We survey our own warehouses and keep a fleet of machines, with our own workshop to repair them.
We need a mobile robot that drives through a building and records it in 3D, with one attendant walking behind.

1. About 200 a year, at a middle price. Repairs over its life count as much as the purchase.
2. At most 850 mm long, 560 mm wide, 650 mm high and 50 kg. It must turn on the spot in a 1.4 m aisle.
3. The base carries 50 kg spread over its deck, instruments and housing included.
4. 2.5 m/s on the level, 7 degree ramps at full load, 10 mm door sills, and 8 hours of mapping on a charge.
5. It carries our standard instruments:
   - a spinning lidar of 0.8 kg, base 103 mm across, with four M4 threads on an 80 mm circle and two 4.04 mm locating holes 44 mm apart;
   - two stereo cameras, 164 x 36 x 36 mm, facing front and rear, each with two M4 threads 100 mm apart in its top.
6. The lidar must see all round, down to 15 degrees below level, past the robot itself. Refitted, its heading must return within 0.1 degree. Taking the housing off must not disturb it.
7. Recordings must come out on site without lifting the housing. The robot stays on our wireless network.
8. An emergency stop at the rear, which works even if one contact or wire fails and stands a 150 N push.
9. If power fails on a ramp, the robot must not run away. A dead robot must roll when pushed, and its tail must lift by hand with 250 N.
10. The battery, the wheels and the drive electronics must be exchangeable with the instruments and housing in place. A worn tyre must not cost us a wheel.
11. Dusty concrete floors indoors, sometimes wet.

**Design reasoning**

**What the ramp and the sill ask**

The robot is budgeted at 43.6 kg with its instruments. The instruments and the housing count in the 50 kg on the deck, so 90 kg covers the worst case. On 7 degrees, with 2 % for rolling, it needs 90 x 9.81 x (0.122 + 0.02) = 125 N. On two wheels of 140 mm radius that is 8.8 N m each.

At a 10 mm sill a 76 mm radius caster is pushed back with 0.57 of its vertical load. With the load centred on the deck and the robot backing, the rear carries 883 x 241 / 443 = 480 N. On an uneven floor one caster may take all of it.

**Big wheels in front, two casters behind**

Driven wheels at mid-length would turn in about 0.8 m. They would need casters at both ends, and small wheels would then meet every sill first. The aisle allows 1.4 m, so the 280 mm driven wheels go in front and the casters trail. The handle tip sweeps a circle of 1,240 mm.

One central caster would be cheaper. At mid-deck it would leave at most 111 mm of support each side of the centre line, and it would block the battery's way out. Two casters, swivelling 133 mm either side, leave 210 mm between their forks when they trail. The battery is 192 mm wide over its lips.

**A motor inside each wheel**

A geared motor would be smaller, but it adds a reducer to maintain and drags when a dead robot is pushed. The 280 mm tyre has room for a direct drive. With 25 kPa of shear in the air gap, 2π x 0.0725² x 0.030 m³ gives about 25 N m at peak. The motor is rated at 10 N m against the 8.8 needed. At 205 rpm the robot does 3.0 m/s.

The axle is 42CrMo4, hollow for the cable, and held on the inner side only. With half of 90 kg on one wheel, 441 N acts 55.5 mm from the clamp. Across the 14 mm flats that gives 24.5 N m / 365 mm³ = 67 MPa. The key presses on the aluminium stator carrier at 71 MPa at peak torque. A side push of 265 N at the tread adds 37 N m at the clamp, for 169 MPa in all, and brings the 6203 and 6202 bearings to about 0.8 kN, well under their static ratings.

The rim is one sand-cast A356 piece, turned in one chucking so that the rotor bore, bearing seat and tyre seats run true. The tyre is levered over its flange while the motor stays shut.

**Casters that slide without jamming**

Four wheels on a stiff frame rock, so each caster has a polyurethane spring of 80 N/mm with 5 mm of travel. At a sill the side loads on its two bushes add up to 5.3 times the wheel load, so the stem would lock at a friction of 1 / 5.3 = 0.19. PTFE-lined bushes on a ground, chromed stem stay at 0.05 to 0.08. At 480 N the stem sees 52.6 N m where it is 18 mm thick, or 92 MPa, and about 45 N m at the shoulder of its 15 mm upper part, or 135 MPa. That shoulder is drawn sharp, so it needs a radius and a fatigue sum before release. The fork is investment cast, and the wheel is bought.

**Frame and battery**

Two 30 mm square steel rails carry a folded caster beam and a tubular axle beam. The swivels lie 3 mm from the rails' centre lines, so with the casters trailing straight the vertical load hardly bends the beam between them. At this volume, laser cutting, folding and welding need no moulds or dies. The rails' deck holes are drilled after welding, through one jig.

The 4 mm aluminium deck spans 242 mm between the rails; 490 N spread over it gives 9 MPa. The 7.1 kg battery lies low in a steel cage clamped to two hoops, with 79 mm of ground clearance.

**The lidar stands on the deck, not on the housing**

On the housing's lid the lidar would see only 7 degrees down before the corners hid the floor. Raised 68 mm, it sees 17 degrees. If the housing carried it, every removal would disturb its aim. Four aluminium posts therefore rise from the deck to its plate, and a moulded pedestal covers them. A round dowel places the lidar and a diamond pin 44 mm away aims it. The diamond pin is 4.02 mm across, so their play of 0.03 mm over 44 mm is 0.04 degree each way.

**A folded housing with plastic where it must transmit**

A mould 700 mm long would not pay at 200 a year, so the housing is 2 mm aluminium, cut, folded and welded. Its two side hatches are ABS, because antennas sit behind them. The recording drive stands behind one hatch, held by two thumb screws. Two fans draw air across the computer. At half their free flow, 19 m³/h, 60 W warms it by about 9 K.

The pedestal, wheel covers and trim rings are injection moulded for their curved or drafted forms. These tools are a fixed cost that I accept.

**Stopping, and rolling when dead**

The stop button has two channels: one opens the contactor, the other makes the drive boards brake. Behind the thin skirt, a 4 mm steel stay that hangs from the caster beam takes the push. At 150 N that gives 150 x 70 / 94 = 112 MPa across the stay's screw holes.

With the power off, relays short the motor windings, which slows the robot but does not hold it. A locking lever at the front opens two phases of each motor, so that a dead robot rolls.

**Cables**

Each motor cable runs through its axle and plugs into the controller from below. Supply, data and panel leads pass the deck in one split gland with their plugs on. The controller's stop, supply and data leads hang in slack loops that follow it 200 mm out of the front; its battery cable is unplugged at the battery first.

**Order of assembly and service**

The frame is welded and coated first. The cage goes in before the drive wheels, which would hide its foremost screws. Then come skirt, stay and handle, the deck built up on the bench, casters, controller, housing, lid and pedestal.

Casters unscrew from below, and drive wheels come off with four M8 screws and a plug each. The controller, in a sealed box, slides out forwards. The battery comes out rearwards after its plugs and a four-screw plate.

**Check against the brief**

- Volume and price: the processes suit 200 a year; not costed. Nor are the repairs over its life, and both sums are due before release.
- Size: met, 760 x 499 x 565 mm over handle and wheel covers. Turning: met, 1.24 m. Mass: met by the parts budget, 43.6 kg, as modelled; the brakes and lifting bar may add 6.4 kg at most, so it is to be weighed with them.
- Payload: met for static strength. The axle's 169 MPa is the highest stress above, and 42CrMo4 of this thickness yields at about 750 MPa once quenched and tempered. The rails see about 11 of S235's 235 MPa, as they share 883 N x 483 mm / 8 = 53 N m.
- Speed: met, 3.0 m/s. Ramp: met as modelled, 8.8 of 10 N m. With 6.4 kg of brakes and bar it would be 9.4, so the rolling resistance must then be measured. Sills: to be tested. The stems do not jam, but backing both casters over a sill from a stand, fully laden, takes 0.57 x 480 = 274 N from drive wheels that carry 403 N. That is a grip of 0.68, which a wet floor may not give. The drive program must therefore take sills with a run-up: at 0.5 m/s, 90 kg bring 11 J, and the lift takes 4.8 J.
- Running time: not shown yet. Without the brakes, 48 V x 28 Ah x 0.8 / 120 W = 9.0 h when the pack is worn to 80 %, but the 120 W is a budget and must be measured. Computer, instruments, fans and other small units take 86 W, which leaves 34 W for driving, lights and losses. Above 134 W in all, the pack must grow. A pack of 21 Ah would give 8.4 h when new, but 6.7 h when worn. Once the brakes are fitted, it is 8.0 h if holding both off takes 14 W; that draw must be measured, and may not be higher. The eight rows of cells make the pack 192 mm wide, which passes the 210 mm between the forks, and the data lead's slack loop hangs 3.7 mm clear of its side at the closest.
- Instruments: met on their own threads and locating holes. View: met, 17 degrees at the corners. Heading: met, as the whole play between two fittings is 0.06 mm / 44 mm, or 0.08 degree. A diamond pin of 3.98 mm would make it 0.13. Housing off without disturbing the lidar: met, once its plug is parted.
- Recordings: met, through a hatch with one screw. Wireless range: to be tested.
- Emergency stop: met for two channels and 150 N, missed for reach. It sits only 162 mm above the floor, so the attendant must stoop, and a kick of more than about 300 N would bend the stay. The attendant needs a fail-safe radio stop in hand that opens both channels. Its receiver's place and supply, and an aerial clear of the steel skirt, must be worked out.
- Power failure on a ramp: missed, as the robot slows but does not stop. I estimate a creep of 0.2 m/s fully laden on 8 degrees. There is no parking brake, so the robot must be parked on the level. Each drive wheel needs a spring-applied brake of 12 N m, as the ramp asks 883 x 0.122 x 0.07 = 7.5 N m and linings wear and get damp, with a hand release that works without power; room for it must be worked out.
- Pushing when dead: met, with the lever up, as rolling asks 883 x 0.02 = 18 N on the level; the brakes, once fitted, must be released by hand too. Tail lift: met at 43.6 kg, with 428 x 241 / 610 = 169 N even if the centre of mass were as far back as the lidar, and about 11 MPa in the handle at 250 N. Missed at full load, which takes about 350 N. A steel pull-out bar must put the hands 960 mm behind the axle: 883 x 241 / 960 = 222 N. Where it stows is still to be found.
- Exchange with the housing on: met for battery, wheels and controller. The casters must trail, and the battery's tail must be tilted down on its way out. Tyre: met, as the rim's well and flange take 85 + 103 = 188 mm of its 190 mm bead.
- Dust and wet: the controller is sealed and the cage drains. The housing's grilles have no filters, so dust gets in; filters must be added, and the fans' flow worked out with them. No sealing is given for the battery and its plugs, though spray can enter the cage's slots: sealed ones must be specified.

**Open points**

The model that follows still lacks the brakes, radio stop, lifting bar, grille filters, a sealed battery with sealed plugs, and the radius at the stem's shoulder. All of them hold up its release, as do the sums and measurements still due above.

design.py (build123d, millimetres) builds the pieces and their assembly, and ends with product, the parts list, where each made piece names the folder of its shop programs. Its other words: bodies: what moves as one, the first standing still; joins: how the copies of a body hold; joints: a tree, each at 0 in the pose drawn; stops: copies that meet at the end of a range; rolls: how it runs on the floor; springs: their two ends; cables: drawn only; order: each copy with the way it comes from, and how far; show: about six seconds of the product at work; along: threaded on before the wire is fixed; carries: the load of its use; yearly: how many are made in a year; spec: the ratings, loads, sizes and flows of such a product; drives: what moves each axis; tools: tool points with their payload. Part 1 of 4:

FILE: design.py
"""Warehouse mapping robot: two hub-motor wheels, two casters, a faceted enclosure and a lidar.

x points forward (the drive-wheel end), y to the left, z up; the origin is on the floor under the lidar.
"""
import math

from build123d import *


# ---------------------------------------------------------------- axes
AXLE_X, TRACK, TYRE_R = 241, 413, 140
SWIVEL_X, SWIVEL_Y, TRAIL, CASTER_R = -242, 133, 40, 76
CASTER_HEADINGS = (-110, -134)  # the way each caster trails: right, left

# ---------------------------------------------------------------- enclosure
SHELL_L, SHELL_W, SHELL_H = 704, 330, 149
SHELL_T, SHELL_R, SEAM = 2, 2, 0.1  # sheet, inside bend radius, gap at a welded corner
NOSE, SHOULDER = 48, 26  # chamfers: corners and lower ends, long top edges
SIDE_L, END_W, FACET_W = SHELL_L - 2 * NOSE, SHELL_W - 2 * NOSE, NOSE * math.sqrt(2)
WINDOW_W, WINDOW_H, WINDOW_R, WINDOW_PITCH, WINDOW_Y = 131, 80, 4, 192, 63
PANEL_LAP = 12  # spot-welded lap behind a window
GRILLE_T, GRILLE_HEX, GRILLE_PITCH, GRILLE_STEP, GRILLE_COLUMNS, GRILLE_ROWS = 1.5, 5.5, 7.6, 6.6, 19, 10
HATCH_T, HATCH_PLAY, HATCH_SCREW_Y = 3, 0.5, 19
HATCH_OPENING, HATCH_TAB = (121, 75), 15
END_WINDOW_W, END_WINDOW_H, END_WINDOW_Y = 172, 58, 98.5
FOOT_STRIP, FOOT_TAB, FOOT_SCREW_X, FOOT_SCREW_Y = 18, 48, (-275, 0, 275), 110
FOOT_HOLE, FOOT_WASHER = 9, (4.3, 16, 1.2)  # the welded enclosure may be 2.5 out at each screw
LID_T, LID_GAP, LID_OPENING, LID_FRAME_T, LID_FRAME_W = 2, 0.6, 170, 3, 22
LID_SCREWS = [(x, y) for x in (-338, 338) for y in (-97, 97)] + [(x, y) for x in (-202, 0, 202) for y in (-124, 124)]
LENS_W, LENS_H, LENS_SHEAR, LENS_R, LENS_Y = 29, 75, 18, 6, 88
LENS_T, LENS_LAP, LENS_PLAY, LENS_POCKET, LENS_THREAD = 12, 4, 0.3, (16, 40, 5), 7.5
LIGHT_BOARD, LIGHT_SCREW_Y = (20, 60), 25.5
CAMERA_W, CAMERA_H, CAMERA_D, CAMERA_Y, CAMERA_FACE_H, CAMERA_BASELINE = 164, 36, 36, 114, 24, 120
CAMERA_TOP = CAMERA_Y + 22
CAMERA_SCREWS = [(-50, 24), (50, 24)]
PANEL_W, PANEL_BOTTOM, PANEL_STUDS, STUD_HOLE = 212, 62, [(x, y) for x in (-96, 96) for y in (74, 120)], 7
PORT_Y, JACK_X, BUTTON_X, CHARGE_X, PORT_HOLE = 82, (70, 22, -36), -11, -72, 12.2
BEZEL_H, BEZEL_T, RECESS_X, RECESS, TAG = 27, 1.5, -24.5, (115, 20), (69, 19, 0.5)
JACK_NOSE, JACK_WINDOW, USB_PITCH = (14.5, 16), (15.3, 16.8), 8.5
KEYSTONE, KEYSTONE_RISE, JACK_BARB, JACK_DEPTH = (14.7, 19.3), 0.6, 0.7, 24  # the keystone opening for sheet, 0.58 x 0.76 in
JACK_PLATE_T, JACK_PLATE_H, JACK_STANDOFF = 1.5, 32, (4.2, 8, 4.5)  # standoff: across, high, threaded
JACK_SCREWS = [(x, PORT_Y) for x in (84, 46, 4, -54)]

# ---------------------------------------------------------------- lidar and pedestal
PEDESTAL_FOOT, PEDESTAL_TOP, PEDESTAL_H, PEDESTAL_WALL = (210, 232), (112, 110), 68, 3
PEDESTAL_SCREWS = [(x, y) for x in (-91, 91) for y in (-123, 123)]
LIDAR_D, LIDAR_BASE_D, LIDAR_BASE_H, LIDAR_WINDOW_H, LIDAR_CAP_H, LIDAR_PLUG_Z = 100, 103, 24, 48, 4, 12
LIDAR_SCREWS, LIDAR_DOWELS = [(40, 0), (0, 40), (-40, 0), (0, -40)], [(0, 22), (0, -22)]
LIDAR_PLATE_D, LIDAR_PLAY, DOWEL_HOLE, POST_SINK = 98, 1, 3.98, 11.4
LIDAR_PIN, DIAMOND = (4, 10), (4.02, 1, 30)  # a round pin places the lidar and a diamond pin aims it; its head: across, land, flank angle
POST_D, MAST_PLATE_T, POSTS = 14, 6, [(x, y) for x in (-27, 27) for y in (-27, 27)]

# ---------------------------------------------------------------- deck, skirt and frame
DECK_L, DECK_T, DECK_TOP, DECK_R = 632, 4, 272, 5
SKIRT_W, SKIRT_T, SKIRT_R, SKIRT_BOTTOM, SKIRT_RETURN, SKIRT_FLANGE = 326, 1.5, 3, 189, 16, 42
SKIRT_GAP, SKIRT_HOLE, DECK_HOLE = 2.5, 19, 8  # the welded skirt floats on the frame until the deck nips it
SKIRT_H = DECK_TOP - DECK_T - SKIRT_BOTTOM
TAB_ROOT, TAB_TIP, TAB_H, STOP_Z, STOP_HOLE, STOP_TRAVEL = 148, 60, 46, 162, 16.2, 4
STOP_COLLAR, STOP_NOTCHES = 29, 8
SERVICE_W, SERVICE_H, SERVICE_COVER = 228, 71, (296, 75)  # the base controller slides out here
SERVICE_SCREWS = [(y, z) for y in (-136, 136) for z in (14, 62.5)]
HANDLE_D, HANDLE_Y, HANDLE_Z, HANDLE_DROOP = 20, 72, 254, 4
HANDLE_SHOULDER, HANDLE_REACH, HANDLE_BEND, HANDLE_FOOT = 26, 67, 20, (27, 18, 22)  # foot: across its root, across its tip, long
HANDLE_PAD_D, HANDLE_HOLE, HANDLE_GAP = 22, 26, 1  # its feet pass the skirt and stand on the caster beam
HANDLE_SCREW_DROP, CROSS_DOWEL, DOWEL_DEPTH = 3, (10, 13), 15  # each screw pulls low in its foot, on a steel cross dowel
RAIL, RAIL_WALL, RAIL_Y, RAIL_FROM, RAIL_TO = 30, 3, 136, -194, 296
RAIL_TOP = DECK_TOP - DECK_T - SKIRT_T
DECK_SCREW_X, RIVET_NUT_HOLE, RIVET_NUT_HEAD = (-180, -40, 100, 240), 9, 13
CROSS, CROSS_WALL, CROSS_X = 25, 1.5, (-90, 22)
BEAM_W, BEAM_H, BEAM_WALL, BEAM_Z = 50, 30, 3, 160
BEAM_L, STRUT_L, STRUT_VENT = 2 * RAIL_Y + RAIL, RAIL_TOP - RAIL - BEAM_Z - BEAM_H, 4
CHANNEL_T, CHANNEL_L, CHANNEL_Z, KEY_WAY = 4, 316, 232, 8  # caster beam
STAY_X = SKIRT_T - SIDE_L / 2
CHANNEL_FROM = STAY_X + SKIRT_GAP
STAY_W, STAY_FOOT, STAY_L, STAY_SCREWS = 48, 35, 84, [(24, -14), (24, 14)]  # carries the stop button, and slides in slots up to the skirt
GUARD_L, GUARD_H, GUARD_Z = 33, 32, 168  # two wings of the stay guard the button's body
CLAMP_L, CLAMP_GAP, CAP_H, CLAMP_SCREWS = 36, 1, 24.5, [(x, y) for x in (-16, 16) for y in (-9, 9)]  # tightened to 12 N m
CLAMP_W, CLAMP_Y, SEAT_H = BEAM_W - 2, BEAM_L / 2 - CLAMP_L / 2, BEAM_Z - TYRE_R - CLAMP_GAP / 2

# ---------------------------------------------------------------- battery cage
CAGE_FROM, CAGE_TO, CAGE_W, CAGE_Z, CAGE_H, CAGE_T, CAGE_LIP = -120, 176, 258, 100, 98, 1.5, 24
RETAINER_T, SHIM_T = 3, 1
SLOT_W, SLOT_ROWS = 4, [(20, 22), (45, 34), (72, 26)]  # height and length of each row of slanted slots
SLOT_X = [-100, -86, -72, -58, -44, 28, 42]
HOOP_D, HOOP_R, HOOP_X, HOOP_Z = 12, 18, (-5, 113), 85
SADDLE, SADDLE_PITCH, SADDLE_Z = (34, 14, 15), 22, 133
SADDLE_GROOVE, SADDLE_CORNER, SADDLE_LEAD = 13.4, 5, 0.5  # room for the coats and for the hoops' welded pitch
EARTH_AT, SLIT_X = (-24, 111), -24  # the earth screws take an antistatic lead on the bench; 48 V needs no earth in use
RETAINER_SCREWS = [(y, z) for y in (-116, 116) for z in (24, 78)]
BATTERY, BATTERY_LIP, BATTERY_LID, PAD_T = (284, 180, 84), (8, 10), 4, 8
BATTERY_X, BATTERY_Z = (CAGE_FROM + CAGE_TO - CAGE_T) / 2, CAGE_Z + CAGE_T
BATTERY_LIP_FROM, BATTERY_SKID, BATTERY_GRIP, BATTERY_GRIP_Z = -16, (10, 7), (110, 32, 10), 118
# With plugs and retainer off and the casters trailing, the battery is drawn back 130 by its grip, until its lips have left the rails.
# Its tail is let down 20 degrees, and it slides out over the cage's edge, 6 clear of the stop stay. Turned end for end, its grip keeps it 27 short of home.
BATTERY_RAIL_L, BATTERY_RAIL_X, BATTERY_PLUG_Z = 120, 105, 170
PAD, PAD_Z = (120, 24), 143
GUIDE_L, GUIDE_H, GUIDE_FOOT, GUIDE_ANGLE, GUIDE_END = 160, 16, 14, 3, (42.5, 96.5)  # lead the lips from the cage's mouth into the rails
BATTERY_PLUG, CHARGE_PLUG, CHARGE_PLUG_Y = (26, 20, 30), (16, 20, 30), 26

# ---------------------------------------------------------------- base controller
BOX, BOX_X, BOX_WALL, BOX_CORNER, BOARD_LEVEL = (146, 222, 51), 225, 4, 13, 11
TRAY_T, BOX_LID_T, GASKET_T, GASKET_GROOVE = 3, 4, 2, (2.6, 1.5)
BOX_Z = BEAM_Z + BEAM_H + TRAY_T
BOX_SCREWS, BOX_BOSS = [(x, y) for x in (-36, 52) for y in (-78, 78)], (12, 9.5, 8)  # boss: across, high, threaded
BOX_LID_SCREWS = [(x, y) for x in (-67, 67) for y in (-105, 105)]
MOTOR_INLETS, MOTOR_PLUG_L, BOX_PLUG_L, GLAND_Z = [(-29, -17), (-29, 17)], 31, 42, 22
BOX_PORTS = {"stop": -29, "feed": 29, "bus": 88}  # differently coded M12 sockets
DRIVE_BOARD, DRIVE_BOARD_Y, BOARD_T, SOCKET_H, LINK_H = (116, 72), 70, 1.6, 19, 10
DRIVE_SCREWS = [(x, y) for x in (-54, 54) for y in (-31, 31)]
MOTOR_SOCKET_Y, SUPPLY_SOCKET_Y, BRIDGE_Y, LINK_SOCKETS, BRAKE_SOCKET = -29, 11, -14, [(1, 20), (37, 32)], (-51, 19)
PHASE_X, PHASE_PIN, XT30_PIN, XT30_PITCH = (-19, 0, 19), 2.2, 1.8, 5
CONTACTOR_X, CONTACTOR, CONTACTOR_SCREWS = -2, (28, 32, 33), [(-6, -21), (6, 21)]
# In the front wall, in reach with the box in place: the fuses under their cap, and the switch that frees the wheels
FRONT_Z, FUSES_Y, FUSES, FUSES_CAP, FUSES_SCREWS = 27, 19, (26, 34, 34), (30, 38, 8), [(-20, 0), (20, 0)]
CAP_WALL, CAP_BEAD = 1.5, 0.4
RELEASE_Y, RELEASE, RELEASE_BUSH, RELEASE_PIVOT, RELEASE_THROW, RELEASE_HOLE = -15, (36, 32, 28), 12, 8, 26, 22
# Under the floor, in the open air ahead of the axle beam: the brake resistor, whose leads enter through two bushes
RESISTOR_X, RESISTOR, RESISTOR_SCREWS, RESISTOR_LEADS = 58, (28, 80, 18), [(-6, -45), (-6, 45)], [(62, -60), (62, 60)]
FOOT_T, BUSH_HOLE, BRAKE_CABLE, THERMAL_CABLE = 2.5, 10, 4, 3
# Cables over their sheaths: 2 x 6 mm2, 3 x 1.5 mm2 with 8 screened signals, 4 x 0.5 mm2, and one core of 2.5 mm2
BATTERY_CABLE, MOTOR_CABLE, STOP_CABLE, SUPPLY_CORE = 12, 7, 5, 3.3

# ---------------------------------------------------------------- electronics on the deck
COMPUTER_X, COMPUTER, COMPUTER_SCREWS = -WINDOW_PITCH, 110, [(x, y) for x in (-50, 50) for y in (-50, 50)]
STANDOFF_H = 10
FAN, FAN_T, FAN_PITCH, FAN_BORE, FAN_Y, FAN_FEET = 60, 25, 50, 57, 100, [(-22, 16), (22, 16)]
FAN_FLANGE, DUCT_W, DUCT_T, GUARD_RINGS, GUARD_SLOT = 4, 72, 18, (17.5, 25.5), 6
POWER_BOARD, POWER_X, POWER_SCREWS = (100, 84), 215, [(x, y) for x in (-45, 45) for y in (-37, 37)]
POWER_PLUGS = {"feed": (-38, 20), "panel": (-38, -20), "19 V in": (-12, 34), "12 V in": (-12, -34),
               "fans": (16, -34), "control": (16, 34), "rear lights": (40, 18), "front lights": (40, -18)}
CONVERTER, CONVERTER_Y = (74, 44, 28), 74
SWITCH, RECORDER, SWITCH_Y, EAR, RECORDER_RISE = (90, 44, 26), (90, 44, 12), 74, 10, 25
RISER_AT, RISER_D, RISER_LEADS = (92, 98), 32, {"feed": (0, 7, 5), "bus": (6, -3.5, 4), "panel": (-6, -3.5, 5.5)}
CLIP, CLIP_WALL, WALL_CLIP_X, WALL_CLIP_Z, LANE_Y = (28, 13, 12), 1.5, 96, 376, 100
LEAD_X, LEAD_Y, LEAD, DECK_CLIP_X = -250, -65, (26, 19, 13), -120  # the rear panel's in-line plug
BIGHT_Z, BUS_LANE = {"feed": 160, "bus": 135, "stop": 120}, 97  # these leads hang slack beside the battery, and follow the controller 200 out of the front

# ---------------------------------------------------------------- drive wheel: z runs outward from the tyre's middle plane
BEAD_R, FLANGE_R, RIM_HALF, FLANGE_T = 95, 103, 22, 4
WELL_R, WELL_HALF, BEAD_W, BEAD_TAPER, BEAD_GRIP, HEEL_R = 85, 8, 8, 0.7, 0.5, 1.5  # 5 degree seats behind humps
ROTOR_R, ROTOR_WALL, MAGNET_T, MAGNETS, AIR_GAP = 80, 4, 3, 30, 0.7
STACK_FROM, STACK, TEETH, STATOR_BORE_R, END_TURN, TERMINAL_R = -17, 30, 27, 48, 6, 51
STATOR_R = ROTOR_R - ROTOR_WALL - MAGNET_T - AIR_GAP
INNER_BEARING, INNER_BEARING_Z = (17, 40, 12), -44  # 6203
OUTER_BEARING, OUTER_BEARING_Z = (15, 35, 11), 23  # 6202
SEAL, SEAL_Z, COVER_NOSE_Z = (17, 30, 7), -52, -53.5
TIGHT, SLIP, BOND, END_PLAY = 0.02, 0.01, 0.06, 0.2  # on diameter: a bearing in its seat, on its shaft, a bonded seat; along the axle
PRESS = 0.04  # on diameter: the axle in its carrier, the stem in its fork
BUSH_BOND = 0.03  # on diameter: a bush is set in its bearing with retaining compound, as a press fit would close the raceway
CORD, CORD_SEAT = 1.5, 2.1  # O-ring under the motor cover and its chamfer
COVER_R, COVER_T, COVER_SCREW_R, COVER_SCREWS = 98, 6, 88, 8
HUB_BOSS_R, HUB_BOSS_Z, ENCODER_RING = 24, 38, (23, 31, 4)
VALVE_R, VALVE_ANGLE, VALVE_THREAD, VALVE_L, VALVE_HOLE = 89, 270, 10, 11, 12  # on the inner side
VALVE_D, VALVE_CAP = 7.7, (9.5, 7)  # Schrader thread; with its cap the valve passes 5.5 from the skirt
CLAMP_FROM, AXLE_HEAD = BEAM_L / 2 - CLAMP_L - TRACK / 2, 8  # the round head beyond the flats locks the axle in its clamp
AXLE_END, AXLE_FLATS, AXLE_BORE, AXLE_BORE_DEPTH = CLAMP_FROM - AXLE_HEAD, 14, 9.5, 83
COLLAR_D, KEY_SEAT_D, CABLE_SLOT = 24, 20, (8, -28, -6)
CARRIER_FLOOR, CARRIER_WEB, CARRIER_HUB, KEY = -2, 5, 22, (6, 20, 3.5, 2.8)  # DIN 6885 A
CLIP_Z, CLIP_GROOVE = CARRIER_FLOOR + CARRIER_HUB, (19, 1.3)  # DIN 471
HALL_R, HALL_SPAN, HALL_STANDOFF, HALL_POSTS, HALL_PLUG = (27, 75), 54, 25, [(25.5, -25.5), (25.5, 25.5)], (35, 15)
LATCH, LATCH_Z, LATCH_PITCH = (1.5, 4, 3), STACK_FROM + 1.5, 1.27  # TO-92S Hall latches, let into the teeth at the air gap
LATCH_R, LATCH_ANGLES = STATOR_R - 1, [k * 3 * 360 / TEETH for k in (1, 0, -1)]  # 120 electrical degrees apart
READER_X, READER_SCREWS, CARRIER_WINDOWS = -28, [(-28, -13), (-28, 13)], [(0, 30), (0, -30)]
WINDOW_D, READER_HOLE = 18, 6
DISC_R, DISC_WALL, TRIM_R, TRIM_Z = 106.5, 2.5, (65.5, 77.5), 36
DISC_SCREW_R, DISC_SCREW_ANGLES = 89, (55, 175, 295)
TREAD_BLOCKS, TREAD_DEPTH, TREAD_RINGS, SIDEWALL_RIB = 26, 2, (-10, 0, 10), (118.5, 37.8, 1.2)

# ---------------------------------------------------------------- caster: z is the swivel axis, x the way it trails
FORK_W, FORK_GAP, CROWN_Z, CROWN_H, CROWN_L = 56, 36, 158, 24, 44
FORK_EDGE, CROWN_TOP = 2, CROWN_Z + CROWN_H
# The stem slides in two PTFE-lined bushes, which turn with it in the bearings. It rises against the cushion, 80 N/mm, until its collar meets the lower bush.
# At a 10 mm sill the side loads come to 5.3 times the wheel's load: it would lock at a friction of 0.19, and the bushes have 0.05 to 0.08.
LOWER_BEARING, UPPER_BEARING, BEARING_GAP = (20, 42, 12), (17, 35, 10), 34  # 6004 and 6003
LOWER_BUSH, UPPER_BUSH, BUSH_WALL, STEM_PLAY = (18, 26, 12), (15, 23, 9), 1, 0.06  # bore, flange and length; the chrome takes half the play
STEM_COLLAR, STEM_SEAL = (25, 11), (25, 42, 7)  # the seal's lip faces the floor and wipes the collar
CASTER_TRAVEL, CUSHION, CUSHION_SET, SEAT_BOSS, SEAT_PLATE = 5, (16, 32, 28), 0.5, (21, 1), 1.5
STEM_WASHER, STEM_GROOVE, STEM_EDGE = (15, 21, 1), (14.3, 1.1), 1.4  # DIN 988 and DIN 471 keep the stem in
HOUSING_D, HOUSING_BORE, HOUSING_NECK, HOUSING_LIP = 50, 36, 41, (30, 3)
HOUSING_FLANGE, HOUSING_FLATS, HOUSING_SCREW_R, HOUSING_SCREW_ANGLE = (74, 8), 52, 32, 25  # screwed on from below
HOUSING_Z, COLLAR_TOP = SKIRT_BOTTOM, CROWN_TOP + STEM_COLLAR[1]
LOWER_BEARING_Z = COLLAR_TOP + CASTER_TRAVEL + BUSH_WALL
UPPER_BEARING_Z = LOWER_BEARING_Z + LOWER_BEARING[2] + BEARING_GAP
UPPER_BEARING_TOP = UPPER_BEARING_Z + UPPER_BEARING[2]
STEM_CLIP_Z = UPPER_BEARING_TOP + BUSH_WALL + STEM_WASHER[2]
STEM_TOP = STEM_CLIP_Z + STEM_GROOVE[1] + STEM_EDGE
CASTER_W, CORE_HALF, CORE_R, CORE_RIM, WHEEL_BEARING = 32, 16, 69, (56, 13), (12, 28, 8)  # 6001
GUARD_R = 16  # thread guards behind the fork's legs

PITCH = {3: 0.5, 4: 0.7, 5: 0.8, 6: 1, 8: 1.25, 12: 1.5, 16: 1.5, 20: 1.5, 32: 1.5}
THREAD = {3: 6.5, 4: 10, 5: 12, 6: 14}  # depth of blind threads
CLEAR = {3: 3.4, 4: 4.5, 5: 5.5, 6: 6.6, 8: 9}
CLINCH = {4: (5.4, 7.9, 2), 5: (6.4, 8.7, 2)}  # shank, body, height
UP = (Align.CENTER, Align.CENTER, Align.MIN)
BASE = (Align.CENTER, Align.MIN)


# ================================================================ features
def polar(r, angle):
    return r * math.cos(math.radians(angle)), r * math.sin(math.radians(angle))


def half_section(points):
    """The sketch that is revolved about z, from (radius, z) points."""
    with BuildSketch(Plane.XZ) as section:
        Polygon(*points, align=None)
    return section.sketch


def ring_section(bore, outside, z0, z1, edge=0.0):
    """(radius, z) points of a ring; edge breaks its corners."""
    a, b = bore / 2, outside / 2
    if not edge:
        return [(a, z0), (b, z0), (b, z1), (a, z1)]
    return [(a, z0 + edge), (a + edge, z0), (b - edge, z0), (b, z0 + edge), (b, z1 - edge), (b - edge, z1), (a + edge, z1), (a, z1 - edge)]


def holes(points, d, depth, plane=Plane.XY):
    """Round holes from a plane, along its normal for a positive depth."""
    with BuildSketch(plane) as circles:
        with Locations(*points):
            Circle(d / 2)
    extrude(circles.sketch, amount=depth, dir=plane.z_dir, mode=Mode.SUBTRACT)


def tapped(points, d, depth, plane=Plane.XY):
    """Blind threads, with the core hole three pitches deeper."""
    holes(points, d, depth, plane)
    holes(points, d - PITCH[d], depth + math.copysign(3 * PITCH[d], depth), plane)


def block(x0, x1, y0, y1, z0, z1, mode=Mode.ADD):
    with Locations((x0, y0, z0)):
        Box(x1 - x0, y1 - y0, z1 - z0, align=Align.MIN, mode=mode)


def setback(angle, t, r):
    """From the sharp corner of a sheet's reference face to the start of the bend."""
    return (r + t if angle > 0 else r) * math.tan(math.radians(abs(angle) / 2))


def inset(points, margins):
    """A counter-clockwise outline with each edge moved in by its own margin."""
    lines = []
    for a, b, margin in zip(points, points[1:] + points[:1], margins):
        nx, ny = (a[1] - b[1]) / math.dist(a, b), (b[0] - a[0]) / math.dist(a, b)
        lines.append((nx, ny, nx * a[0] + ny * a[1] + margin))
    return [((c * e - b * f) / (a * e - b * d), (a * f - c * d) / (a * e - b * d)) for (a, b, c), (d, e, f) in zip(lines[-1:] + lines, lines)]


def fold(plane, at, way, width, angle, t, r):
    """Adds a bend at an edge of a panel and gives the next panel's plane, whose y leads away from the sharp corner."""
    edge = Plane(plane.location * Pos(*at) * Rot(0, 0, way - 90))
    back = setback(angle, t, r)
    with BuildSketch(Plane(edge.from_local_coords((0, -back, t / 2)), edge.x_dir, edge.y_dir)) as section:
        Rectangle(width, t)
    pivot = Axis(edge.from_local_coords((0, -back, t + r if angle > 0 else -r)), edge.x_dir * math.copysign(1, angle))
    revolve(section.sketch, pivot, abs(angle))
    return Plane(edge.location * Rot(angle, 0, 0))


def flange(plane, at, way, width, length, angle, t, r):
    """A bend and a plain flange that ends at length from the sharp corner."""
    face, back = fold(plane, at, way, width, angle, t, r), setback(angle, t, r)
    with BuildSketch(face) as leg:
        with Locations((0, back)):
            Rectangle(width, length - back, align=BASE)
    extrude(leg.sketch, amount=t)
    return face


# ================================================================ enclosure: each wall lies with its outer face on z = 0
BEND_45, BEND_90 = setback(45, SHELL_T, SHELL_R), setback(90, SHELL_T, SHELL_R)
WELD_45, WELD_60 = (SHELL_T * math.tan(math.radians(a / 2)) + SEAM for a in (45, 60))  # the inner edges meet, the weld fills the vee
FACETS = {hand: Pos(-hand * (END_W + NOSE) / 2, LENS_Y, NOSE / 2) * Rot(0, hand * 45, 0) for hand in (1, -1)}
FOOT_POINTS = [(x, SHELL_W / 2 - FOOT_SCREW_Y) for x in FOOT_SCREW_X]


def lens_outline(hand, grow=0.0):
    with BuildSketch() as outline:
        corners = [(x * LENS_W / 2, y * LENS_H / 2 + hand * x * LENS_SHEAR / 2) for x, y in ((-1, -1), (1, -1), (1, 1), (-1, 1))]
        Polygon(*inset(corners, [-grow] * 4), align=None)
        fillet(outline.vertices(), LENS_R + grow)
    return outline.sketch


def make_side_wall():
    half, top, slant = SIDE_L / 2, SHELL_H - SHOULDER, SHOULDER * math.sqrt(2)
    with BuildPart() as wall:
        with BuildSketch():
            Polygon(*inset([(-half, 0), (half, 0), (half, top), (-half, top)], [BEND_90, WELD_45, BEND_45, WELD_45]), align=None)
            with Locations((0, WINDOW_Y)):
                with GridLocations(WINDOW_PITCH, 0, 3, 1):
                    RectangleRounded(WINDOW_W, WINDOW_H, WINDOW_R, mode=Mode.SUBTRACT)
        extrude(amount=SHELL_T)
        shoulder = fold(Plane.XY, (0, top), 90, SIDE_L - 2 * WELD_45, 45, SHELL_T, SHELL_R)
        with BuildSketch(shoulder):
            ends = [(half - WELD_45, BEND_45), (half + SHOULDER - WELD_60 / math.sin(math.atan2(slant, SHOULDER)), slant)]
            Polygon(*ends, *[(-x, y) for x, y in ends[::-1]], align=None)
        extrude(amount=SHELL_T)
        foot = flange(Plane.XY, (0, 0), 270, SIDE_L - 8, FOOT_STRIP, 90, SHELL_T, SHELL_R)
        with BuildSketch(foot) as tabs:
            with Locations(*[(x, FOOT_STRIP) for x in FOOT_SCREW_X]):
                Rectangle(FOOT_TAB, FOOT_POINTS[0][1] + 10 - FOOT_STRIP, align=BASE)
            fillet(tabs.vertices().group_by(Axis.Y)[-1], 8)
        extrude(amount=SHELL_T)
        holes(FOOT_POINTS, FOOT_HOLE, SHELL_T, foot)
    return wall.part


def make_end_wall():
    half, high = END_W / 2, SHELL_H - NOSE
    ridge = (NOSE - SHOULDER) * math.sqrt(2)
    with BuildPart() as wall:
        with BuildSketch():
            Polygon(*inset([(-half, NOSE), (half, NOSE), (half, SHELL_H), (-half, SHELL_H)], [BEND_45, BEND_45, 0, BEND_45]), align=None)
            with Locations((0, END_WINDOW_Y)):
                RectangleRounded(END_WINDOW_W, END_WINDOW_H, WINDOW_R, mode=Mode.SUBTRACT)
        extrude(amount=SHELL_T)
        for hand, way in ((1, 180), (-1, 0)):  # corner facets
            fold(Plane.XY, (-hand * half, (NOSE + BEND_45 + SHELL_H) / 2), way, high - BEND_45, 45, SHELL_T, SHELL_R)
            corners = [(0, NOSE), (FACET_W, 0), (FACET_W, SHELL_H - SHOULDER), (ridge, SHELL_H), (0, SHELL_H)]
            corners = inset(corners, [WELD_60, WELD_45, WELD_60, 0, BEND_45])
            corners[0] = (BEND_45, NOSE + BEND_45)
            with BuildSketch(Plane(FACETS[hand])):
                Polygon(*[(hand * (FACET_W / 2 - u), y - LENS_Y) for u, y in corners][::-hand], align=None)
                add(lens_outline(hand), mode=Mode.SUBTRACT)
            extrude(amount=SHELL_T)
        chin = fold(Plane.XY, (0, NOSE), 270, END_W - 2 * BEND_45, 45, SHELL_T, SHELL_R)
        with BuildSketch(chin):
            corners = inset([(-half, 0), (half, 0), (SHELL_W / 2, FACET_W), (-SHELL_W / 2, FACET_W)], [BEND_45, WELD_60, SEAM, WELD_60])
            Polygon((BEND_45 - half, BEND_45), (half - BEND_45, BEND_45), *corners[2:], align=None)
        extrude(amount=SHELL_T)
    return wall.part


def top_outline(gap, side):
    """The enclosure's top opening, gap inside the end walls and side inside the top edges."""
    x, y, cut = SHELL_L / 2, SHELL_W / 2 - SHOULDER, NOSE - SHOULDER
    corners = [(x, cut - y), (x, y - cut), (x - cut, y), (cut - x, y), (-x, y - cut), (-x, cut - y), (cut - x, -y), (x - cut, -y)]
    return inset(corners, [SHELL_T + gap, SHELL_T + gap, side, SHELL_T + gap] * 2)


def make_lid():
    with BuildPart() as lid:
        with BuildSketch() as plan:
            Polygon(*top_outline(LID_GAP, SHELL_T / math.sqrt(2) + LID_GAP), align=None)
            fillet(plan.vertices(), 3)
            RectangleRounded(LID_OPENING, LID_OPENING, 10, mode=Mode.SUBTRACT)  # under the pedestal
        extrude(amount=LID_T)
        holes(LID_SCREWS, CLEAR[4], LID_T)
        holes(PEDESTAL_SCREWS, CLEAR[5], LID_T)
    return lid.part


def make_lid_frame():
    with BuildPart() as frame:
        with BuildSketch():
            Polygon(*top_outline(SEAM / 2, SHELL_T * math.sqrt(2) - LID_T + SEAM / 2), align=None)
            RectangleRounded(SHELL_L - 2 * (SHELL_T + LID_FRAME_W), SHELL_W - 2 * (SHOULDER + 1 + LID_FRAME_W), 16, mode=Mode.SUBTRACT)
        extrude(amount=LID_FRAME_T)
        holes(LID_SCREWS, CLINCH[4][0], LID_FRAME_T)
        holes(PEDESTAL_SCREWS, CLINCH[5][0], LID_FRAME_T)
    return frame.part


BACKING = (WINDOW_W + 2 * PANEL_LAP, WINDOW_H + 2 * PANEL_LAP)
GRILLE_HOLES = [((i - (GRILLE_COLUMNS - 1) / 2) * GRILLE_STEP, (j - (GRILLE_ROWS - 0.5) / 2 + i % 2 / 2) * GRILLE_PITCH)
                for i in range(GRILLE_COLUMNS) for j in range(GRILLE_ROWS)]


def make_grille():
    with BuildPart() as grille:
        with BuildSketch():
            Rectangle(*BACKING)
            with Locations(*GRILLE_HOLES):
                RegularPolygon(GRILLE_HEX / 2, 6, major_radius=False, mode=Mode.SUBTRACT)
        extrude(amount=GRILLE_T)
    return grille.part


def make_blank_panel():
    with BuildPart() as panel:
        with BuildSketch():
            RectangleRounded(*BACKING, WINDOW_R)
        extrude(amount=SHELL_T)
    return panel.part


def make_hatch_frame():
    with BuildPart() as frame:
        with BuildSketch():
            RectangleRounded(*BACKING, WINDOW_R)
            RectangleRounded(*HATCH_OPENING, WINDOW_R, mode=Mode.SUBTRACT)
            with Locations((0, (HATCH_SCREW_Y + WINDOW_H / 2) / 2)):  # a tab for the nut
                SlotCenterToCenter(WINDOW_H / 2 - HATCH_SCREW_Y, HATCH_TAB, rotation=90)
        extrude(amount=SHELL_T)
        holes([(0, HATCH_SCREW_Y)], CLINCH[4][0], SHELL_T)
    return frame.part


def make_hatch():
    with BuildPart() as hatch:
        with BuildSketch():
            RectangleRounded(WINDOW_W - 2 * HATCH_PLAY, WINDOW_H - 2 * HATCH_PLAY, WINDOW_R)
        extrude(amount=HATCH_T)
        holes([(0, HATCH_SCREW_Y)], CLEAR[4], HATCH_T)
    return hatch.part


def jack_holes(places, size, depth, rise=0.0):
    with BuildSketch() as jacks:
        with Locations(*[(x, PORT_Y + rise) for x in places]):
            Rectangle(*size)
    extrude(jacks.sketch, amount=depth, mode=Mode.SUBTRACT)


def camera_panel(ports):
    top = CAMERA_TOP + SHELL_T
    with BuildPart() as panel:
        with BuildSketch() as face:
            with Locations((0, PANEL_BOTTOM)):
                Rectangle(PANEL_W, top - BEND_90 - PANEL_BOTTOM, align=BASE)
            fillet(face.vertices(), WINDOW_R)
            with Locations((0, CAMERA_Y)):
                RectangleRounded(CAMERA_W - 3.4, CAMERA_FACE_H + 0.6, 3, mode=Mode.SUBTRACT)
        extrude(amount=SHELL_T)
        shelf = flange(Plane.XY, (0, top), 90, CAMERA_W - 20, CAMERA_D - 2, 90, SHELL_T, SHELL_R)
        holes(CAMERA_SCREWS, CLEAR[4], SHELL_T, shelf)
        holes(PANEL_STUDS, STUD_HOLE, SHELL_T)
        if ports:
            jack_holes(JACK_X, JACK_WINDOW, SHELL_T)
            holes([(BUTTON_X, PORT_Y), (CHARGE_X, PORT_Y)], PORT_HOLE, SHELL_T)
            holes(JACK_SCREWS, JACK_STANDOFF[0], SHELL_T)
    return panel.part


def make_rear_panel():
    return camera_panel(True)


def make_front_panel():
    return camera_panel(False)


def make_port_bezel():
    with BuildPart() as bezel:
        with BuildSketch():
            with Locations((0, END_WINDOW_Y - END_WINDOW_H / 2 + 0.5)):
                RectangleRounded(END_WINDOW_W - 1, BEZEL_H, WINDOW_R, align=BASE)
            with Locations((RECESS_X, PORT_Y + 1)):  # the small ports lie in a recess
                RectangleRounded(*RECESS, 1.5, mode=Mode.SUBTRACT)
        extrude(amount=BEZEL_T)
        jack_holes(JACK_X[:1], JACK_WINDOW, BEZEL_T)
    return bezel.part


def make_keystone_plate():  # stands behind the rear panel where the sockets' hooks and latches are, so their faces lie flush
    (first, _), (last, _) = JACK_SCREWS[0], JACK_SCREWS[-1]
    with BuildPart() as plate:
        with BuildSketch():
            with Locations(((first + last) / 2, PORT_Y)):
                RectangleRounded(first - last + 9, JACK_PLATE_H, 3)
        extrude(amount=JACK_PLATE_T)
        jack_holes(JACK_X, KEYSTONE, JACK_PLATE_T, KEYSTONE_RISE)
        holes([(BUTTON_X, PORT_Y)], PORT_HOLE + 2, JACK_PLATE_T)
        holes(JACK_SCREWS, CLEAR[3], JACK_PLATE_T)
    return plate.part


def make_rating_plate():
    with BuildPart() as plate:
        with BuildSketch():
            RectangleRounded(*TAG[:2], 2)
        extrude(amount=TAG[2])
    return plate.part


LIGHT_SCREWS = [(0, -LIGHT_SCREW_Y), (0, LIGHT_SCREW_Y)]


def lens_pocket():
    with BuildSketch(Plane.XY.offset(LENS_T)) as room:
        RectangleRounded(*LENS_POCKET[:2], 3.5)
    return room.sketch


def lens(hand):
    with BuildPart() as body:
        extrude(lens_outline(hand, -LENS_PLAY), amount=SHELL_T)
        extrude(Plane.XY.offset(SHELL_T) * lens_outline(hand, LENS_LAP), amount=LENS_T - SHELL_T)  # bonded lap
        extrude(lens_pocket(), amount=-LENS_POCKET[2], mode=Mode.SUBTRACT)  # room for the lamps
        tapped(LIGHT_SCREWS, 3, -LENS_THREAD, Plane.XY.offset(LENS_T))
    return body.part


def make_right_lens():
    return lens(1)


def make_left_lens():
    return lens(-1)


def board(size, screws):
    with BuildPart() as card:
        with BuildSketch():
            Rectangle(*size)
        extrude(amount=BOARD_T)
        holes(screws, 3.2, BOARD_T)
    return card.part


def make_light_board():
    return board(LIGHT_BOARD, LIGHT_SCREWS)


def make_drive_board():
    with BuildPart() as card:
        add(board(DRIVE_BOARD, DRIVE_SCREWS))
        holes([(x, MOTOR_SOCKET_Y) for x in PHASE_X], PHASE_PIN, BOARD_T)
        holes([(s * XT30_PITCH / 2, SUPPLY_SOCKET_Y) for s in (-1, 1)], XT30_PIN, BOARD_T)
        holes([(BRAKE_SOCKET[0], BRAKE_SOCKET[1] + s * XT30_PITCH / 2) for s in (-1, 1)], XT30_PIN, BOARD_T)
    return card.part


def make_power_board():
    return board(POWER_BOARD, POWER_SCREWS)


# ================================================================ pedestal and lidar mast
SCOOP_DEPTH, SCOOP_L, CABLE_ENTRY, CABLE_HOLE = 5.5, 80, 18, 12
SCOOP = Plane(Pos(-PEDESTAL_FOOT[0] / 2, 0, 0) * Rot(0, 0, -90) * Rot(math.degrees(math.atan2(PEDESTAL_H, (PEDESTAL_FOOT[0] - PEDESTAL_TOP[0]) / 2)), 0, 0)
              * Pos(0, 0, -SCOOP_DEPTH) * Rot(math.degrees(math.atan2(SCOOP_DEPTH, SCOOP_L)), 0, 0))  # floor of the cable channel
CHANNEL = [(-11, 8), (11, 8), (26, SCOOP_L + 2), (-26, SCOOP_L + 2)]
EAR_T = 2


def frustum(wall):
    with BuildPart() as body:
        for z, size in ((0, PEDESTAL_FOOT), (PEDESTAL_H, PEDESTAL_TOP)):
            with BuildSketch(Plane.XY.offset(z)):
                Rectangle(*(s - 2 * wall * math.hypot(1, (a - b) / 2 / PEDESTAL_H) for s, a, b in zip(size, PEDESTAL_FOOT, PEDESTAL_TOP)))
        loft()
    return body.part


def pedestal_room():
    """The hollow of the pedestal, with the lidar's opening and the screw holes."""
    with BuildPart() as room:
        add(frustum(PEDESTAL_WALL))
        split(bisect_by=Plane.XY.offset(PEDESTAL_H - PEDESTAL_WALL), keep=Keep.BOTTOM)
        with BuildSketch(SCOOP.offset(-PEDESTAL_WALL)):  # the wall behind the channel
            Polygon(*inset(CHANNEL, [-PEDESTAL_WALL, -PEDESTAL_WALL, 0, -PEDESTAL_WALL]), align=None)
        extrude(amount=PEDESTAL_WALL + SCOOP_DEPTH, mode=Mode.SUBTRACT)
        Cylinder(LIDAR_BASE_D / 2 + LIDAR_PLAY, PEDESTAL_H, align=UP)
        with Locations(*PEDESTAL_SCREWS):
            Cylinder(CLEAR[5] / 2, EAR_T, align=UP)
    return room.part


def pedestal_skin():
    with BuildPart() as skin:
        add(frustum(0))
        with BuildSketch(SCOOP) as scoop:
            Polygon(*CHANNEL, align=None)
            fillet(scoop.vertices().group_by(Axis.Y)[0], 8)
        extrude(amount=2 * SCOOP_DEPTH, mode=Mode.SUBTRACT)
        with BuildSketch():  # ears for the screws
            with Locations(*[(x, y - math.copysign(2.5, y)) for x, y in PEDESTAL_SCREWS]):
                SlotOverall(19, 14, rotation=90)
        extrude(amount=EAR_T)
    return skin.part


def make_pedestal():
    with BuildPart() as pedestal:
        add(pedestal_skin())
        add(pedestal_room(), mode=Mode.SUBTRACT)
        holes([(0, CABLE_ENTRY)], CABLE_HOLE, -2 * PEDESTAL_WALL, SCOOP)
    return pedestal.part


POST_L = SHELL_H + PEDESTAL_H - MAST_PLATE_T


def make_lidar_post():
    with BuildPart() as post:
        Cylinder(POST_D / 2, POST_L, align=UP)
        chamfer(post.edges().filter_by(GeomType.CIRCLE), 0.5)
        tapped([(0, 0)], 5, THREAD[5])
        tapped([(0, 0)], 5, -THREAD[5], Plane.XY.offset(POST_L))
    return post.part


def make_lidar_plate():
    with BuildPart() as plate:
        Cylinder(LIDAR_PLATE_D / 2, MAST_PLATE_T, align=UP)
        with Locations(*[(x, y, MAST_PLATE_T) for x, y in POSTS]):
            CounterSinkHole(CLEAR[5] / 2, POST_SINK / 2, counter_sink_angle=90)
        holes(LIDAR_SCREWS, CLEAR[4], MAST_PLATE_T)
        holes(LIDAR_DOWELS, DOWEL_HOLE, MAST_PLATE_T)
    return plate.part


# ================================================================ deck, skirt, handle
def ears(size):
    return [(-(size[0] + EAR) / 2, 0), ((size[0] + EAR) / 2, 0)]


def shifted(points, x, y):
    return [(x + a, y + b) for a, b in points]


DECK_SCREWS = [(x, y) for y in (-RAIL_Y, RAIL_Y) for x in DECK_SCREW_X]
FOOT_SCREWS = [(x, y) for y in (-FOOT_SCREW_Y, FOOT_SCREW_Y) for x in FOOT_SCREW_X]
DECK_STANDOFFS = shifted(COMPUTER_SCREWS, COMPUTER_X, 0) + shifted(POWER_SCREWS, POWER_X, 0)
UNIT_SCREWS = [p for s in (-1, 1) for p in shifted(ears(CONVERTER), POWER_X, s * CONVERTER_Y)] + shifted(ears(SWITCH), 0, -SWITCH_Y)
RECORDER_SCREWS = shifted(ears(RECORDER), 0, SWITCH_Y)
FAN_FOOT_SCREWS = [(COMPUTER_X + x, s * (FAN_Y - y)) for s in (-1, 1) for x, y in FAN_FEET]
DECK_TAPS = DECK_STANDOFFS + UNIT_SCREWS + RECORDER_SCREWS + FAN_FOOT_SCREWS


def make_deck():
    with BuildPart() as deck:
        with BuildSketch():
            RectangleRounded(DECK_L, SHELL_W, DECK_R)
        extrude(amount=DECK_T)
        holes(DECK_SCREWS, DECK_HOLE, DECK_T)
        holes(FOOT_SCREWS, CLINCH[4][0], DECK_T)
        holes(POSTS, CLEAR[5], DECK_T)
        holes(DECK_TAPS, 3, DECK_T)
        holes([RISER_AT], RISER_D + 0.5, DECK_T)
    return deck.part


def make_fan_bracket():
    with BuildPart() as bracket:
        with BuildSketch():
            with Locations((0, BEND_90)):
                Rectangle(FAN + 10, WINDOW_Y + FAN / 2 + 5 - BEND_90, align=BASE)
        extrude(amount=SHELL_T)
        with BuildSketch():  # finger guard
            for r in GUARD_RINGS:
                spoke = math.degrees((GUARD_SLOT + SHELL_T) / r)
                for start in range(45, 360, 90):
                    SlotArc(Edge.make_circle(r, Plane((0, WINDOW_Y, 0)), start + spoke / 2, start + 90 - spoke / 2), GUARD_SLOT)
        extrude(amount=SHELL_T, mode=Mode.SUBTRACT)
        holes(shifted(FAN_SCREWS, 0, WINDOW_Y), CLEAR[4], SHELL_T)
        foot = flange(Plane.XY, (0, 0), 270, FAN + 10, 24, 90, SHELL_T, SHELL_R)
        holes(FAN_FEET, CLEAR[3], SHELL_T, foot)
    return bracket.part


def make_fan_duct():  # two layers lead from each grille to its fan, so that it moves outside air
    with BuildPart() as duct:
        with BuildSketch():
            RectangleRounded(DUCT_W, DUCT_W, 6)
            Circle(FAN_BORE / 2, mode=Mode.SUBTRACT)
        extrude(amount=DUCT_T)
    return duct.part


FAN_SCREWS = [(x * FAN_PITCH / 2, y * FAN_PITCH / 2) for x in (-1, 1) for y in (-1, 1)]

def skirt(rear):
    """One side and one end of the skirt; local x runs toward that end."""
    back, half = setback(90, SKIRT_T, SKIRT_R), SIDE_L / 2
    high, free = SKIRT_H - back, SKIRT_RETURN + SEAM - half
    with BuildPart() as band:
        with BuildSketch():
            Polygon((free, 0), (half - back, 0), (half - back, high), (free, high), align=None)
        extrude(amount=SKIRT_T)
        top = flange(Plane.XY, (0, SKIRT_H), 90, -2 * free, SKIRT_FLANGE, 90, SKIRT_T, SKIRT_R)
        holes([(-x if rear else x, SKIRT_W / 2 - RAIL_Y) for x in DECK_SCREW_X], SKIRT_HOLE, SKIRT_T, top)  # the deck nips the coated flange
        end = fold(Plane.XY, (half, high / 2), 0, high, 90, SKIRT_T, SKIRT_R)
        face = Plane(end.location * Pos(high / 2, SKIRT_W / 2) * Rot(0, 0, 90))  # from the middle of the lower edge, y up
        with BuildSketch(face) as outline:
            Rectangle(SKIRT_W - 2 * back, SKIRT_H, align=BASE)
            if rear:
                Polygon((-TAB_ROOT / 2, 0), (-TAB_TIP / 2, -TAB_H), (TAB_TIP / 2, -TAB_H), (TAB_ROOT / 2, 0), align=None)
                fillet([v for v in outline.vertices() if abs(v.X) < TAB_ROOT / 2 + 1], 14)
            else:
                RectangleRounded(SERVICE_W, 2 * SERVICE_H, 4, mode=Mode.SUBTRACT)
        extrude(amount=SKIRT_T)
        if rear:
            holes([(0, STOP_Z - SKIRT_BOTTOM)], STOP_HOLE + 3, SKIRT_T, face)
            holes([(y, HANDLE_Z - SKIRT_BOTTOM) for y in (-HANDLE_Y, HANDLE_Y)], HANDLE_HOLE, SKIRT_T, face)
        else:
            holes(SERVICE_SCREWS, CLINCH[4][0], SKIRT_T, face)
        flange(end, (0, SKIRT_W), 90, high, SKIRT_RETURN, 90, SKIRT_T, SKIRT_R)
    return band.part


def make_rear_skirt():
    return skirt(True)


def make_front_skirt():
    return skirt(False)


def make_front_cover():
    level = BOX_Z + FRONT_Z - SKIRT_BOTTOM
    with BuildPart() as cover:
        with BuildSketch():
            RectangleRounded(*SERVICE_COVER, 3, align=BASE)
            with Locations((FUSES_Y, level)):
                RectangleRounded(FUSES_CAP[0] + 2 * SKIRT_GAP, FUSES_CAP[1] + 2 * SKIRT_GAP, 3, mode=Mode.SUBTRACT)
        extrude(amount=SKIRT_T)
        holes([(RELEASE_Y, level)], RELEASE_HOLE, SKIRT_T)
        holes(SERVICE_SCREWS, CLEAR[4], SKIRT_T)
    return cover.part


HANDLE_PAD = HANDLE_GAP + SKIRT_T + SKIRT_GAP
HANDLE_SCREWS = [(y, -HANDLE_SCREW_DROP) for y in (-HANDLE_Y, HANDLE_Y)]
DOWEL_X, DOWEL_TOP = HANDLE_PAD - DOWEL_DEPTH, CROSS_DOWEL[1] / 2 - HANDLE_SCREW_DROP


def make_handle():
    """A bow that leaves the skirt along -x, runs in to a rounded point and droops a little."""
    corners = [(HANDLE_PAD, -HANDLE_Y), (-HANDLE_SHOULDER, -HANDLE_Y), (-HANDLE_REACH, 0), (-HANDLE_SHOULDER, HANDLE_Y), (HANDLE_PAD, HANDLE_Y)]
    with BuildPart() as handle:
        with BuildLine(Plane(Rot(0, -HANDLE_DROOP, 0))) as centre:
            FilletPolyline(*corners, radius=HANDLE_BEND)
        with BuildSketch(Plane(centre.wire() @ 0, z_dir=centre.wire() % 0)):
            Circle(HANDLE_D / 2)
        sweep(path=centre.wire())
        split(bisect_by=Plane.YZ, keep=Keep.BOTTOM)
        with Locations(*[Pos(0, y, 0) * Rot(0, -90, 0) for y in (-HANDLE_Y, HANDLE_Y)]):
            Cone(HANDLE_FOOT[0] / 2, HANDLE_FOOT[1] / 2, HANDLE_FOOT[2], align=UP)  # flared feet
        with BuildSketch(Plane.YZ):
            with Locations((-HANDLE_Y, 0), (HANDLE_Y, 0)):
                Circle(HANDLE_PAD_D / 2)
        extrude(amount=HANDLE_PAD)
        holes(HANDLE_SCREWS, CLEAR[6], -DOWEL_DEPTH - 8, Plane.YZ.offset(HANDLE_PAD))
        holes([(DOWEL_X, y) for y, _ in HANDLE_SCREWS], CROSS_DOWEL[0] + 0.3, -HANDLE_FOOT[0], Plane.XY.offset(DOWEL_TOP))
    return handle.part


# ================================================================ welded frame
def tube(w, h, wall, length):
    with BuildSketch() as section:
        RectangleRounded(w, h, 1.5 * wall)
        RectangleRounded(w - 2 * wall, h - 2 * wall, 0.5 * wall, mode=Mode.SUBTRACT)
    extrude(section.sketch, amount=length)


RAIL_L, CROSS_L = RAIL_TO - RAIL_FROM, 2 * RAIL_Y - RAIL
RAIL_NUTS = [x - RAIL_FROM for x in DECK_SCREW_X]


def make_rail():
    with BuildPart() as rail:
        tube(RAIL, RAIL, RAIL_WALL, RAIL_L)
        holes([(0, z) for z in RAIL_NUTS], RIVET_NUT_HOLE, RAIL_WALL + 1, Plane.XZ.offset(-RAIL / 2))
    return rail.part


def make_cross_tube():
    with BuildPart() as cross:
        tube(CROSS, CROSS, CROSS_WALL, CROSS_L)
    return cross.part


def make_axle_beam():
    with BuildPart() as beam:
        tube(BEAM_W, BEAM_H, BEAM_WALL, BEAM_L)
    return beam.part


def make_strut():
    with BuildPart() as strut:
        tube(BEAM_W, BEAM_H, BEAM_WALL, STRUT_L)
        holes([(0, STRUT_L / 2)], STRUT_VENT, 2 * BEAM_WALL, Plane.YZ.offset(-BEAM_W / 2))
    return strut.part


HOUSING_SCREWS = [polar(HOUSING_SCREW_R, a + s * HOUSING_SCREW_ANGLE) for a in (0, 180) for s in (-1, 1)]
CASTER_SCREWS = [p for y in (-SWIVEL_Y, SWIVEL_Y) for p in shifted(HOUSING_SCREWS, SWIVEL_X, y)]


def make_caster_beam():
    back = setback(90, CHANNEL_T, CHANNEL_T)
    with BuildPart() as beam:
        with BuildSketch():
            with Locations(((CHANNEL_FROM + RAIL_FROM) / 2, 0)):
                Rectangle(RAIL_FROM - CHANNEL_FROM - 2 * back, CHANNEL_L)
                SlotOverall(170, 36, rotation=90, mode=Mode.SUBTRACT)
            with Locations(*shifted(STAY_SCREWS, STAY_X, 0)):
                SlotCenterToCenter(2 * SKIRT_GAP, CLEAR[5], mode=Mode.SUBTRACT)
        extrude(amount=CHANNEL_T)
        holes(CASTER_SCREWS, CLINCH[5][0], CHANNEL_T)
        holes([(SWIVEL_X, -SWIVEL_Y), (SWIVEL_X, SWIVEL_Y)], HOUSING_NECK + 0.5, CHANNEL_T)
        for x, way, d in ((CHANNEL_FROM, 180, CLEAR[6]), (RAIL_FROM, 0, KEY_WAY)):  # the handle's screws, and a way for their key
            leg = flange(Plane.XY, (x, 0), way, CHANNEL_L, RAIL_TOP - CHANNEL_Z, 90, CHANNEL_T, CHANNEL_T)
            holes(shifted(HANDLE_SCREWS, 0, HANDLE_Z - CHANNEL_Z), d, CHANNEL_T, leg)
    return beam.part


def make_beam_end():
    """Closes an end of the caster beam, and takes the caster's moment to the rail."""
    with BuildPart() as plate:
        with BuildSketch() as outline:
            Rectangle(RAIL_FROM - CHANNEL_FROM - 2 * CHANNEL_T - 2 * SEAM, RAIL_TOP - CHANNEL_Z - CHANNEL_T - 0.5, align=BASE)
            chamfer(outline.vertices().group_by(Axis.Y)[0], CHANNEL_T)
        extrude(amount=CHANNEL_T)
    return plate.part


def make_stop_stay():
    back = setback(90, CHANNEL_T, CHANNEL_T)
    with BuildPart() as stay:
        with BuildSketch():
            with Locations((back, 0)):
                Rectangle(STAY_FOOT - back, STAY_W, align=(Align.MIN, Align.CENTER))
        extrude(amount=CHANNEL_T)
        holes(STAY_SCREWS, CLINCH[5][0], CHANNEL_T)
        leg = flange(Plane.XY, (0, 0), 180, STAY_W, STAY_L, 90, CHANNEL_T, CHANNEL_T)
        for s in (-1, 1):
            flange(leg, (s * (STAY_W / 2 + back), CHANNEL_Z - GUARD_Z), 90 - s * 90, GUARD_H, GUARD_L, 90, CHANNEL_T, CHANNEL_T)
        holes([(0, CHANNEL_Z - STOP_Z)], STOP_HOLE + 0.2, CHANNEL_T, leg)  # with room for the coat
    return stay.part


def make_controller_tray():
    with BuildPart() as tray:
        with BuildSketch():
            RectangleRounded(BOX[0] + 2, BOX[1] + 2, 6)
            with Locations((MOTOR_INLETS[0][0] - 13, 0)):  # a lane for the motor inlets, open to the front
                RectangleRounded(BOX[0], 2 * MOTOR_INLETS[1][1] + 26, 13, align=(Align.MIN, Align.CENTER), mode=Mode.SUBTRACT)
            with Locations((AXLE_X + BEAM_W / 2 - BOX_X, 0)):  # and a bay for the brake resistor
                RectangleRounded(BOX[0], 2 * RESISTOR_LEADS[1][1] + 20, 4, align=(Align.MIN, Align.CENTER), mode=Mode.SUBTRACT)
        extrude(amount=TRAY_T)
        holes(BOX_SCREWS, CLEAR[5], TRAY_T)
    return tray.part


GROOVE_W, GROOVE_DEPTH, GROOVE_LEAD = INNER_BEARING[0] + 0.1, (AXLE_FLATS - CLAMP_GAP) / 2, 0.5


def clamp_half(high, hole):
    """Half an axle clamp, with the groove for the axle's flat in its top."""
    with BuildPart() as half:
        Box(CLAMP_W, CLAMP_L, high, align=UP)
        block(-GROOVE_W / 2, GROOVE_W / 2, -CLAMP_L, CLAMP_L, high - GROOVE_DEPTH, high, Mode.SUBTRACT)
        chamfer([e for e in half.edges().filter_by(Axis.Y).group_by(Axis.Z)[-1] if abs(e.center().X) < GROOVE_W], GROOVE_LEAD)
        holes(CLAMP_SCREWS, hole, high)
    return half.part


def make_axle_seat():
    return clamp_half(SEAT_H, 8)


def make_axle_cap():
    return clamp_half(CAP_H, CLEAR[8])


# ================================================================ battery cage
HOOP_H = RAIL_TOP - RAIL - HOOP_Z
SADDLE_SCREWS = [(x + s * SADDLE_PITCH / 2, SADDLE_Z) for x in HOOP_X for s in (-1, 1)]


def make_hoop():
    with BuildPart() as hoop:
        with BuildLine() as centre:
            FilletPolyline((0, -RAIL_Y, HOOP_H), (0, -RAIL_Y, 0), (0, RAIL_Y, 0), (0, RAIL_Y, HOOP_H), radius=HOOP_R)
        with BuildSketch(Plane((0, -RAIL_Y, HOOP_H))):
            Circle(HOOP_D / 2)
        sweep(path=centre.wire())
    return hoop.part


SADDLE_AXIS = SADDLE[2] + 0.5 - HOOP_D / 2  # the hoop stands 0.5 proud, so the screws clamp it


def saddle_section():
    with BuildSketch(Plane.XZ) as section:
        Rectangle(SADDLE[0], SADDLE[2], align=BASE)
        with Locations((0, SADDLE_AXIS - HOOP_D / 2)):
            RectangleRounded(SADDLE_GROOVE, 2 * SADDLE[2], SADDLE_CORNER, align=BASE, mode=Mode.SUBTRACT)
        chamfer([v for v in section.vertices().group_by(Axis.Y)[-1] if abs(v.X) < SADDLE_GROOVE], SADDLE_LEAD)
    return section.sketch


def make_saddle():
    with BuildPart() as saddle:
        extrude(saddle_section(), amount=SADDLE[1] / 2, both=True)
        holes([(-SADDLE_PITCH / 2, 0), (SADDLE_PITCH / 2, 0)], CLEAR[5], SADDLE[2])
    return saddle.part


def make_saddle_shim():  # takes up the play with which the cage slides into its hoops
    with BuildPart() as shim:
        Box(*SADDLE[:2], SHIM_T, align=UP)
        holes([(-SADDLE_PITCH / 2, 0), (SADDLE_PITCH / 2, 0)], CLEAR[5], SHIM_T)
    return shim.part


def make_cage():
    back = setback(90, CAGE_T, CAGE_T)
    middle, length = (CAGE_FROM + back + CAGE_TO - back) / 2, CAGE_TO - CAGE_FROM - 2 * back
    with BuildPart() as cage:
        with BuildSketch():
            with Locations((middle, 0)):
                Rectangle(length, CAGE_W - 2 * back)
                with GridLocations(60, 0, 4, 1):
                    SlotOverall(110, 30, rotation=90, mode=Mode.SUBTRACT)  # drains
        extrude(amount=CAGE_T)
        flange(Plane.XY, (CAGE_TO, 0), 0, CAGE_W - 4 * back, 60, 90, CAGE_T, CAGE_T)
        for s in (-1, 1):
            side = flange(Plane.XY, (middle, s * CAGE_W / 2), 180 - s * 90, length, CAGE_H, 90, CAGE_T, CAGE_T)
            with BuildSketch(side):
                for z, long in SLOT_ROWS:
                    with Locations(*[(s * (x - middle), z) for x in SLOT_X]):
                        SlotOverall(long, SLOT_W, rotation=90 - s * 42)
                with Locations((s * (SLIT_X - middle), 54)):
                    SlotOverall(70, 2, rotation=90)
            extrude(amount=CAGE_T, mode=Mode.SUBTRACT)
            holes([(s * (x - middle), z - CAGE_Z) for x, z in SADDLE_SCREWS + [EARTH_AT]], CLINCH[5][0], CAGE_T, side)
            lip = flange(side, (s * (CAGE_FROM - middle), CAGE_H / 2 + back), 90 + s * 90, CAGE_H - 2 * back, CAGE_LIP, 90, CAGE_T, CAGE_T)
            holes([(s * (z - CAGE_H / 2 - back), CAGE_W / 2 - y) for y, z in RETAINER_SCREWS if y > 0], CLINCH[5][0], CAGE_T, lip)
    return cage.part
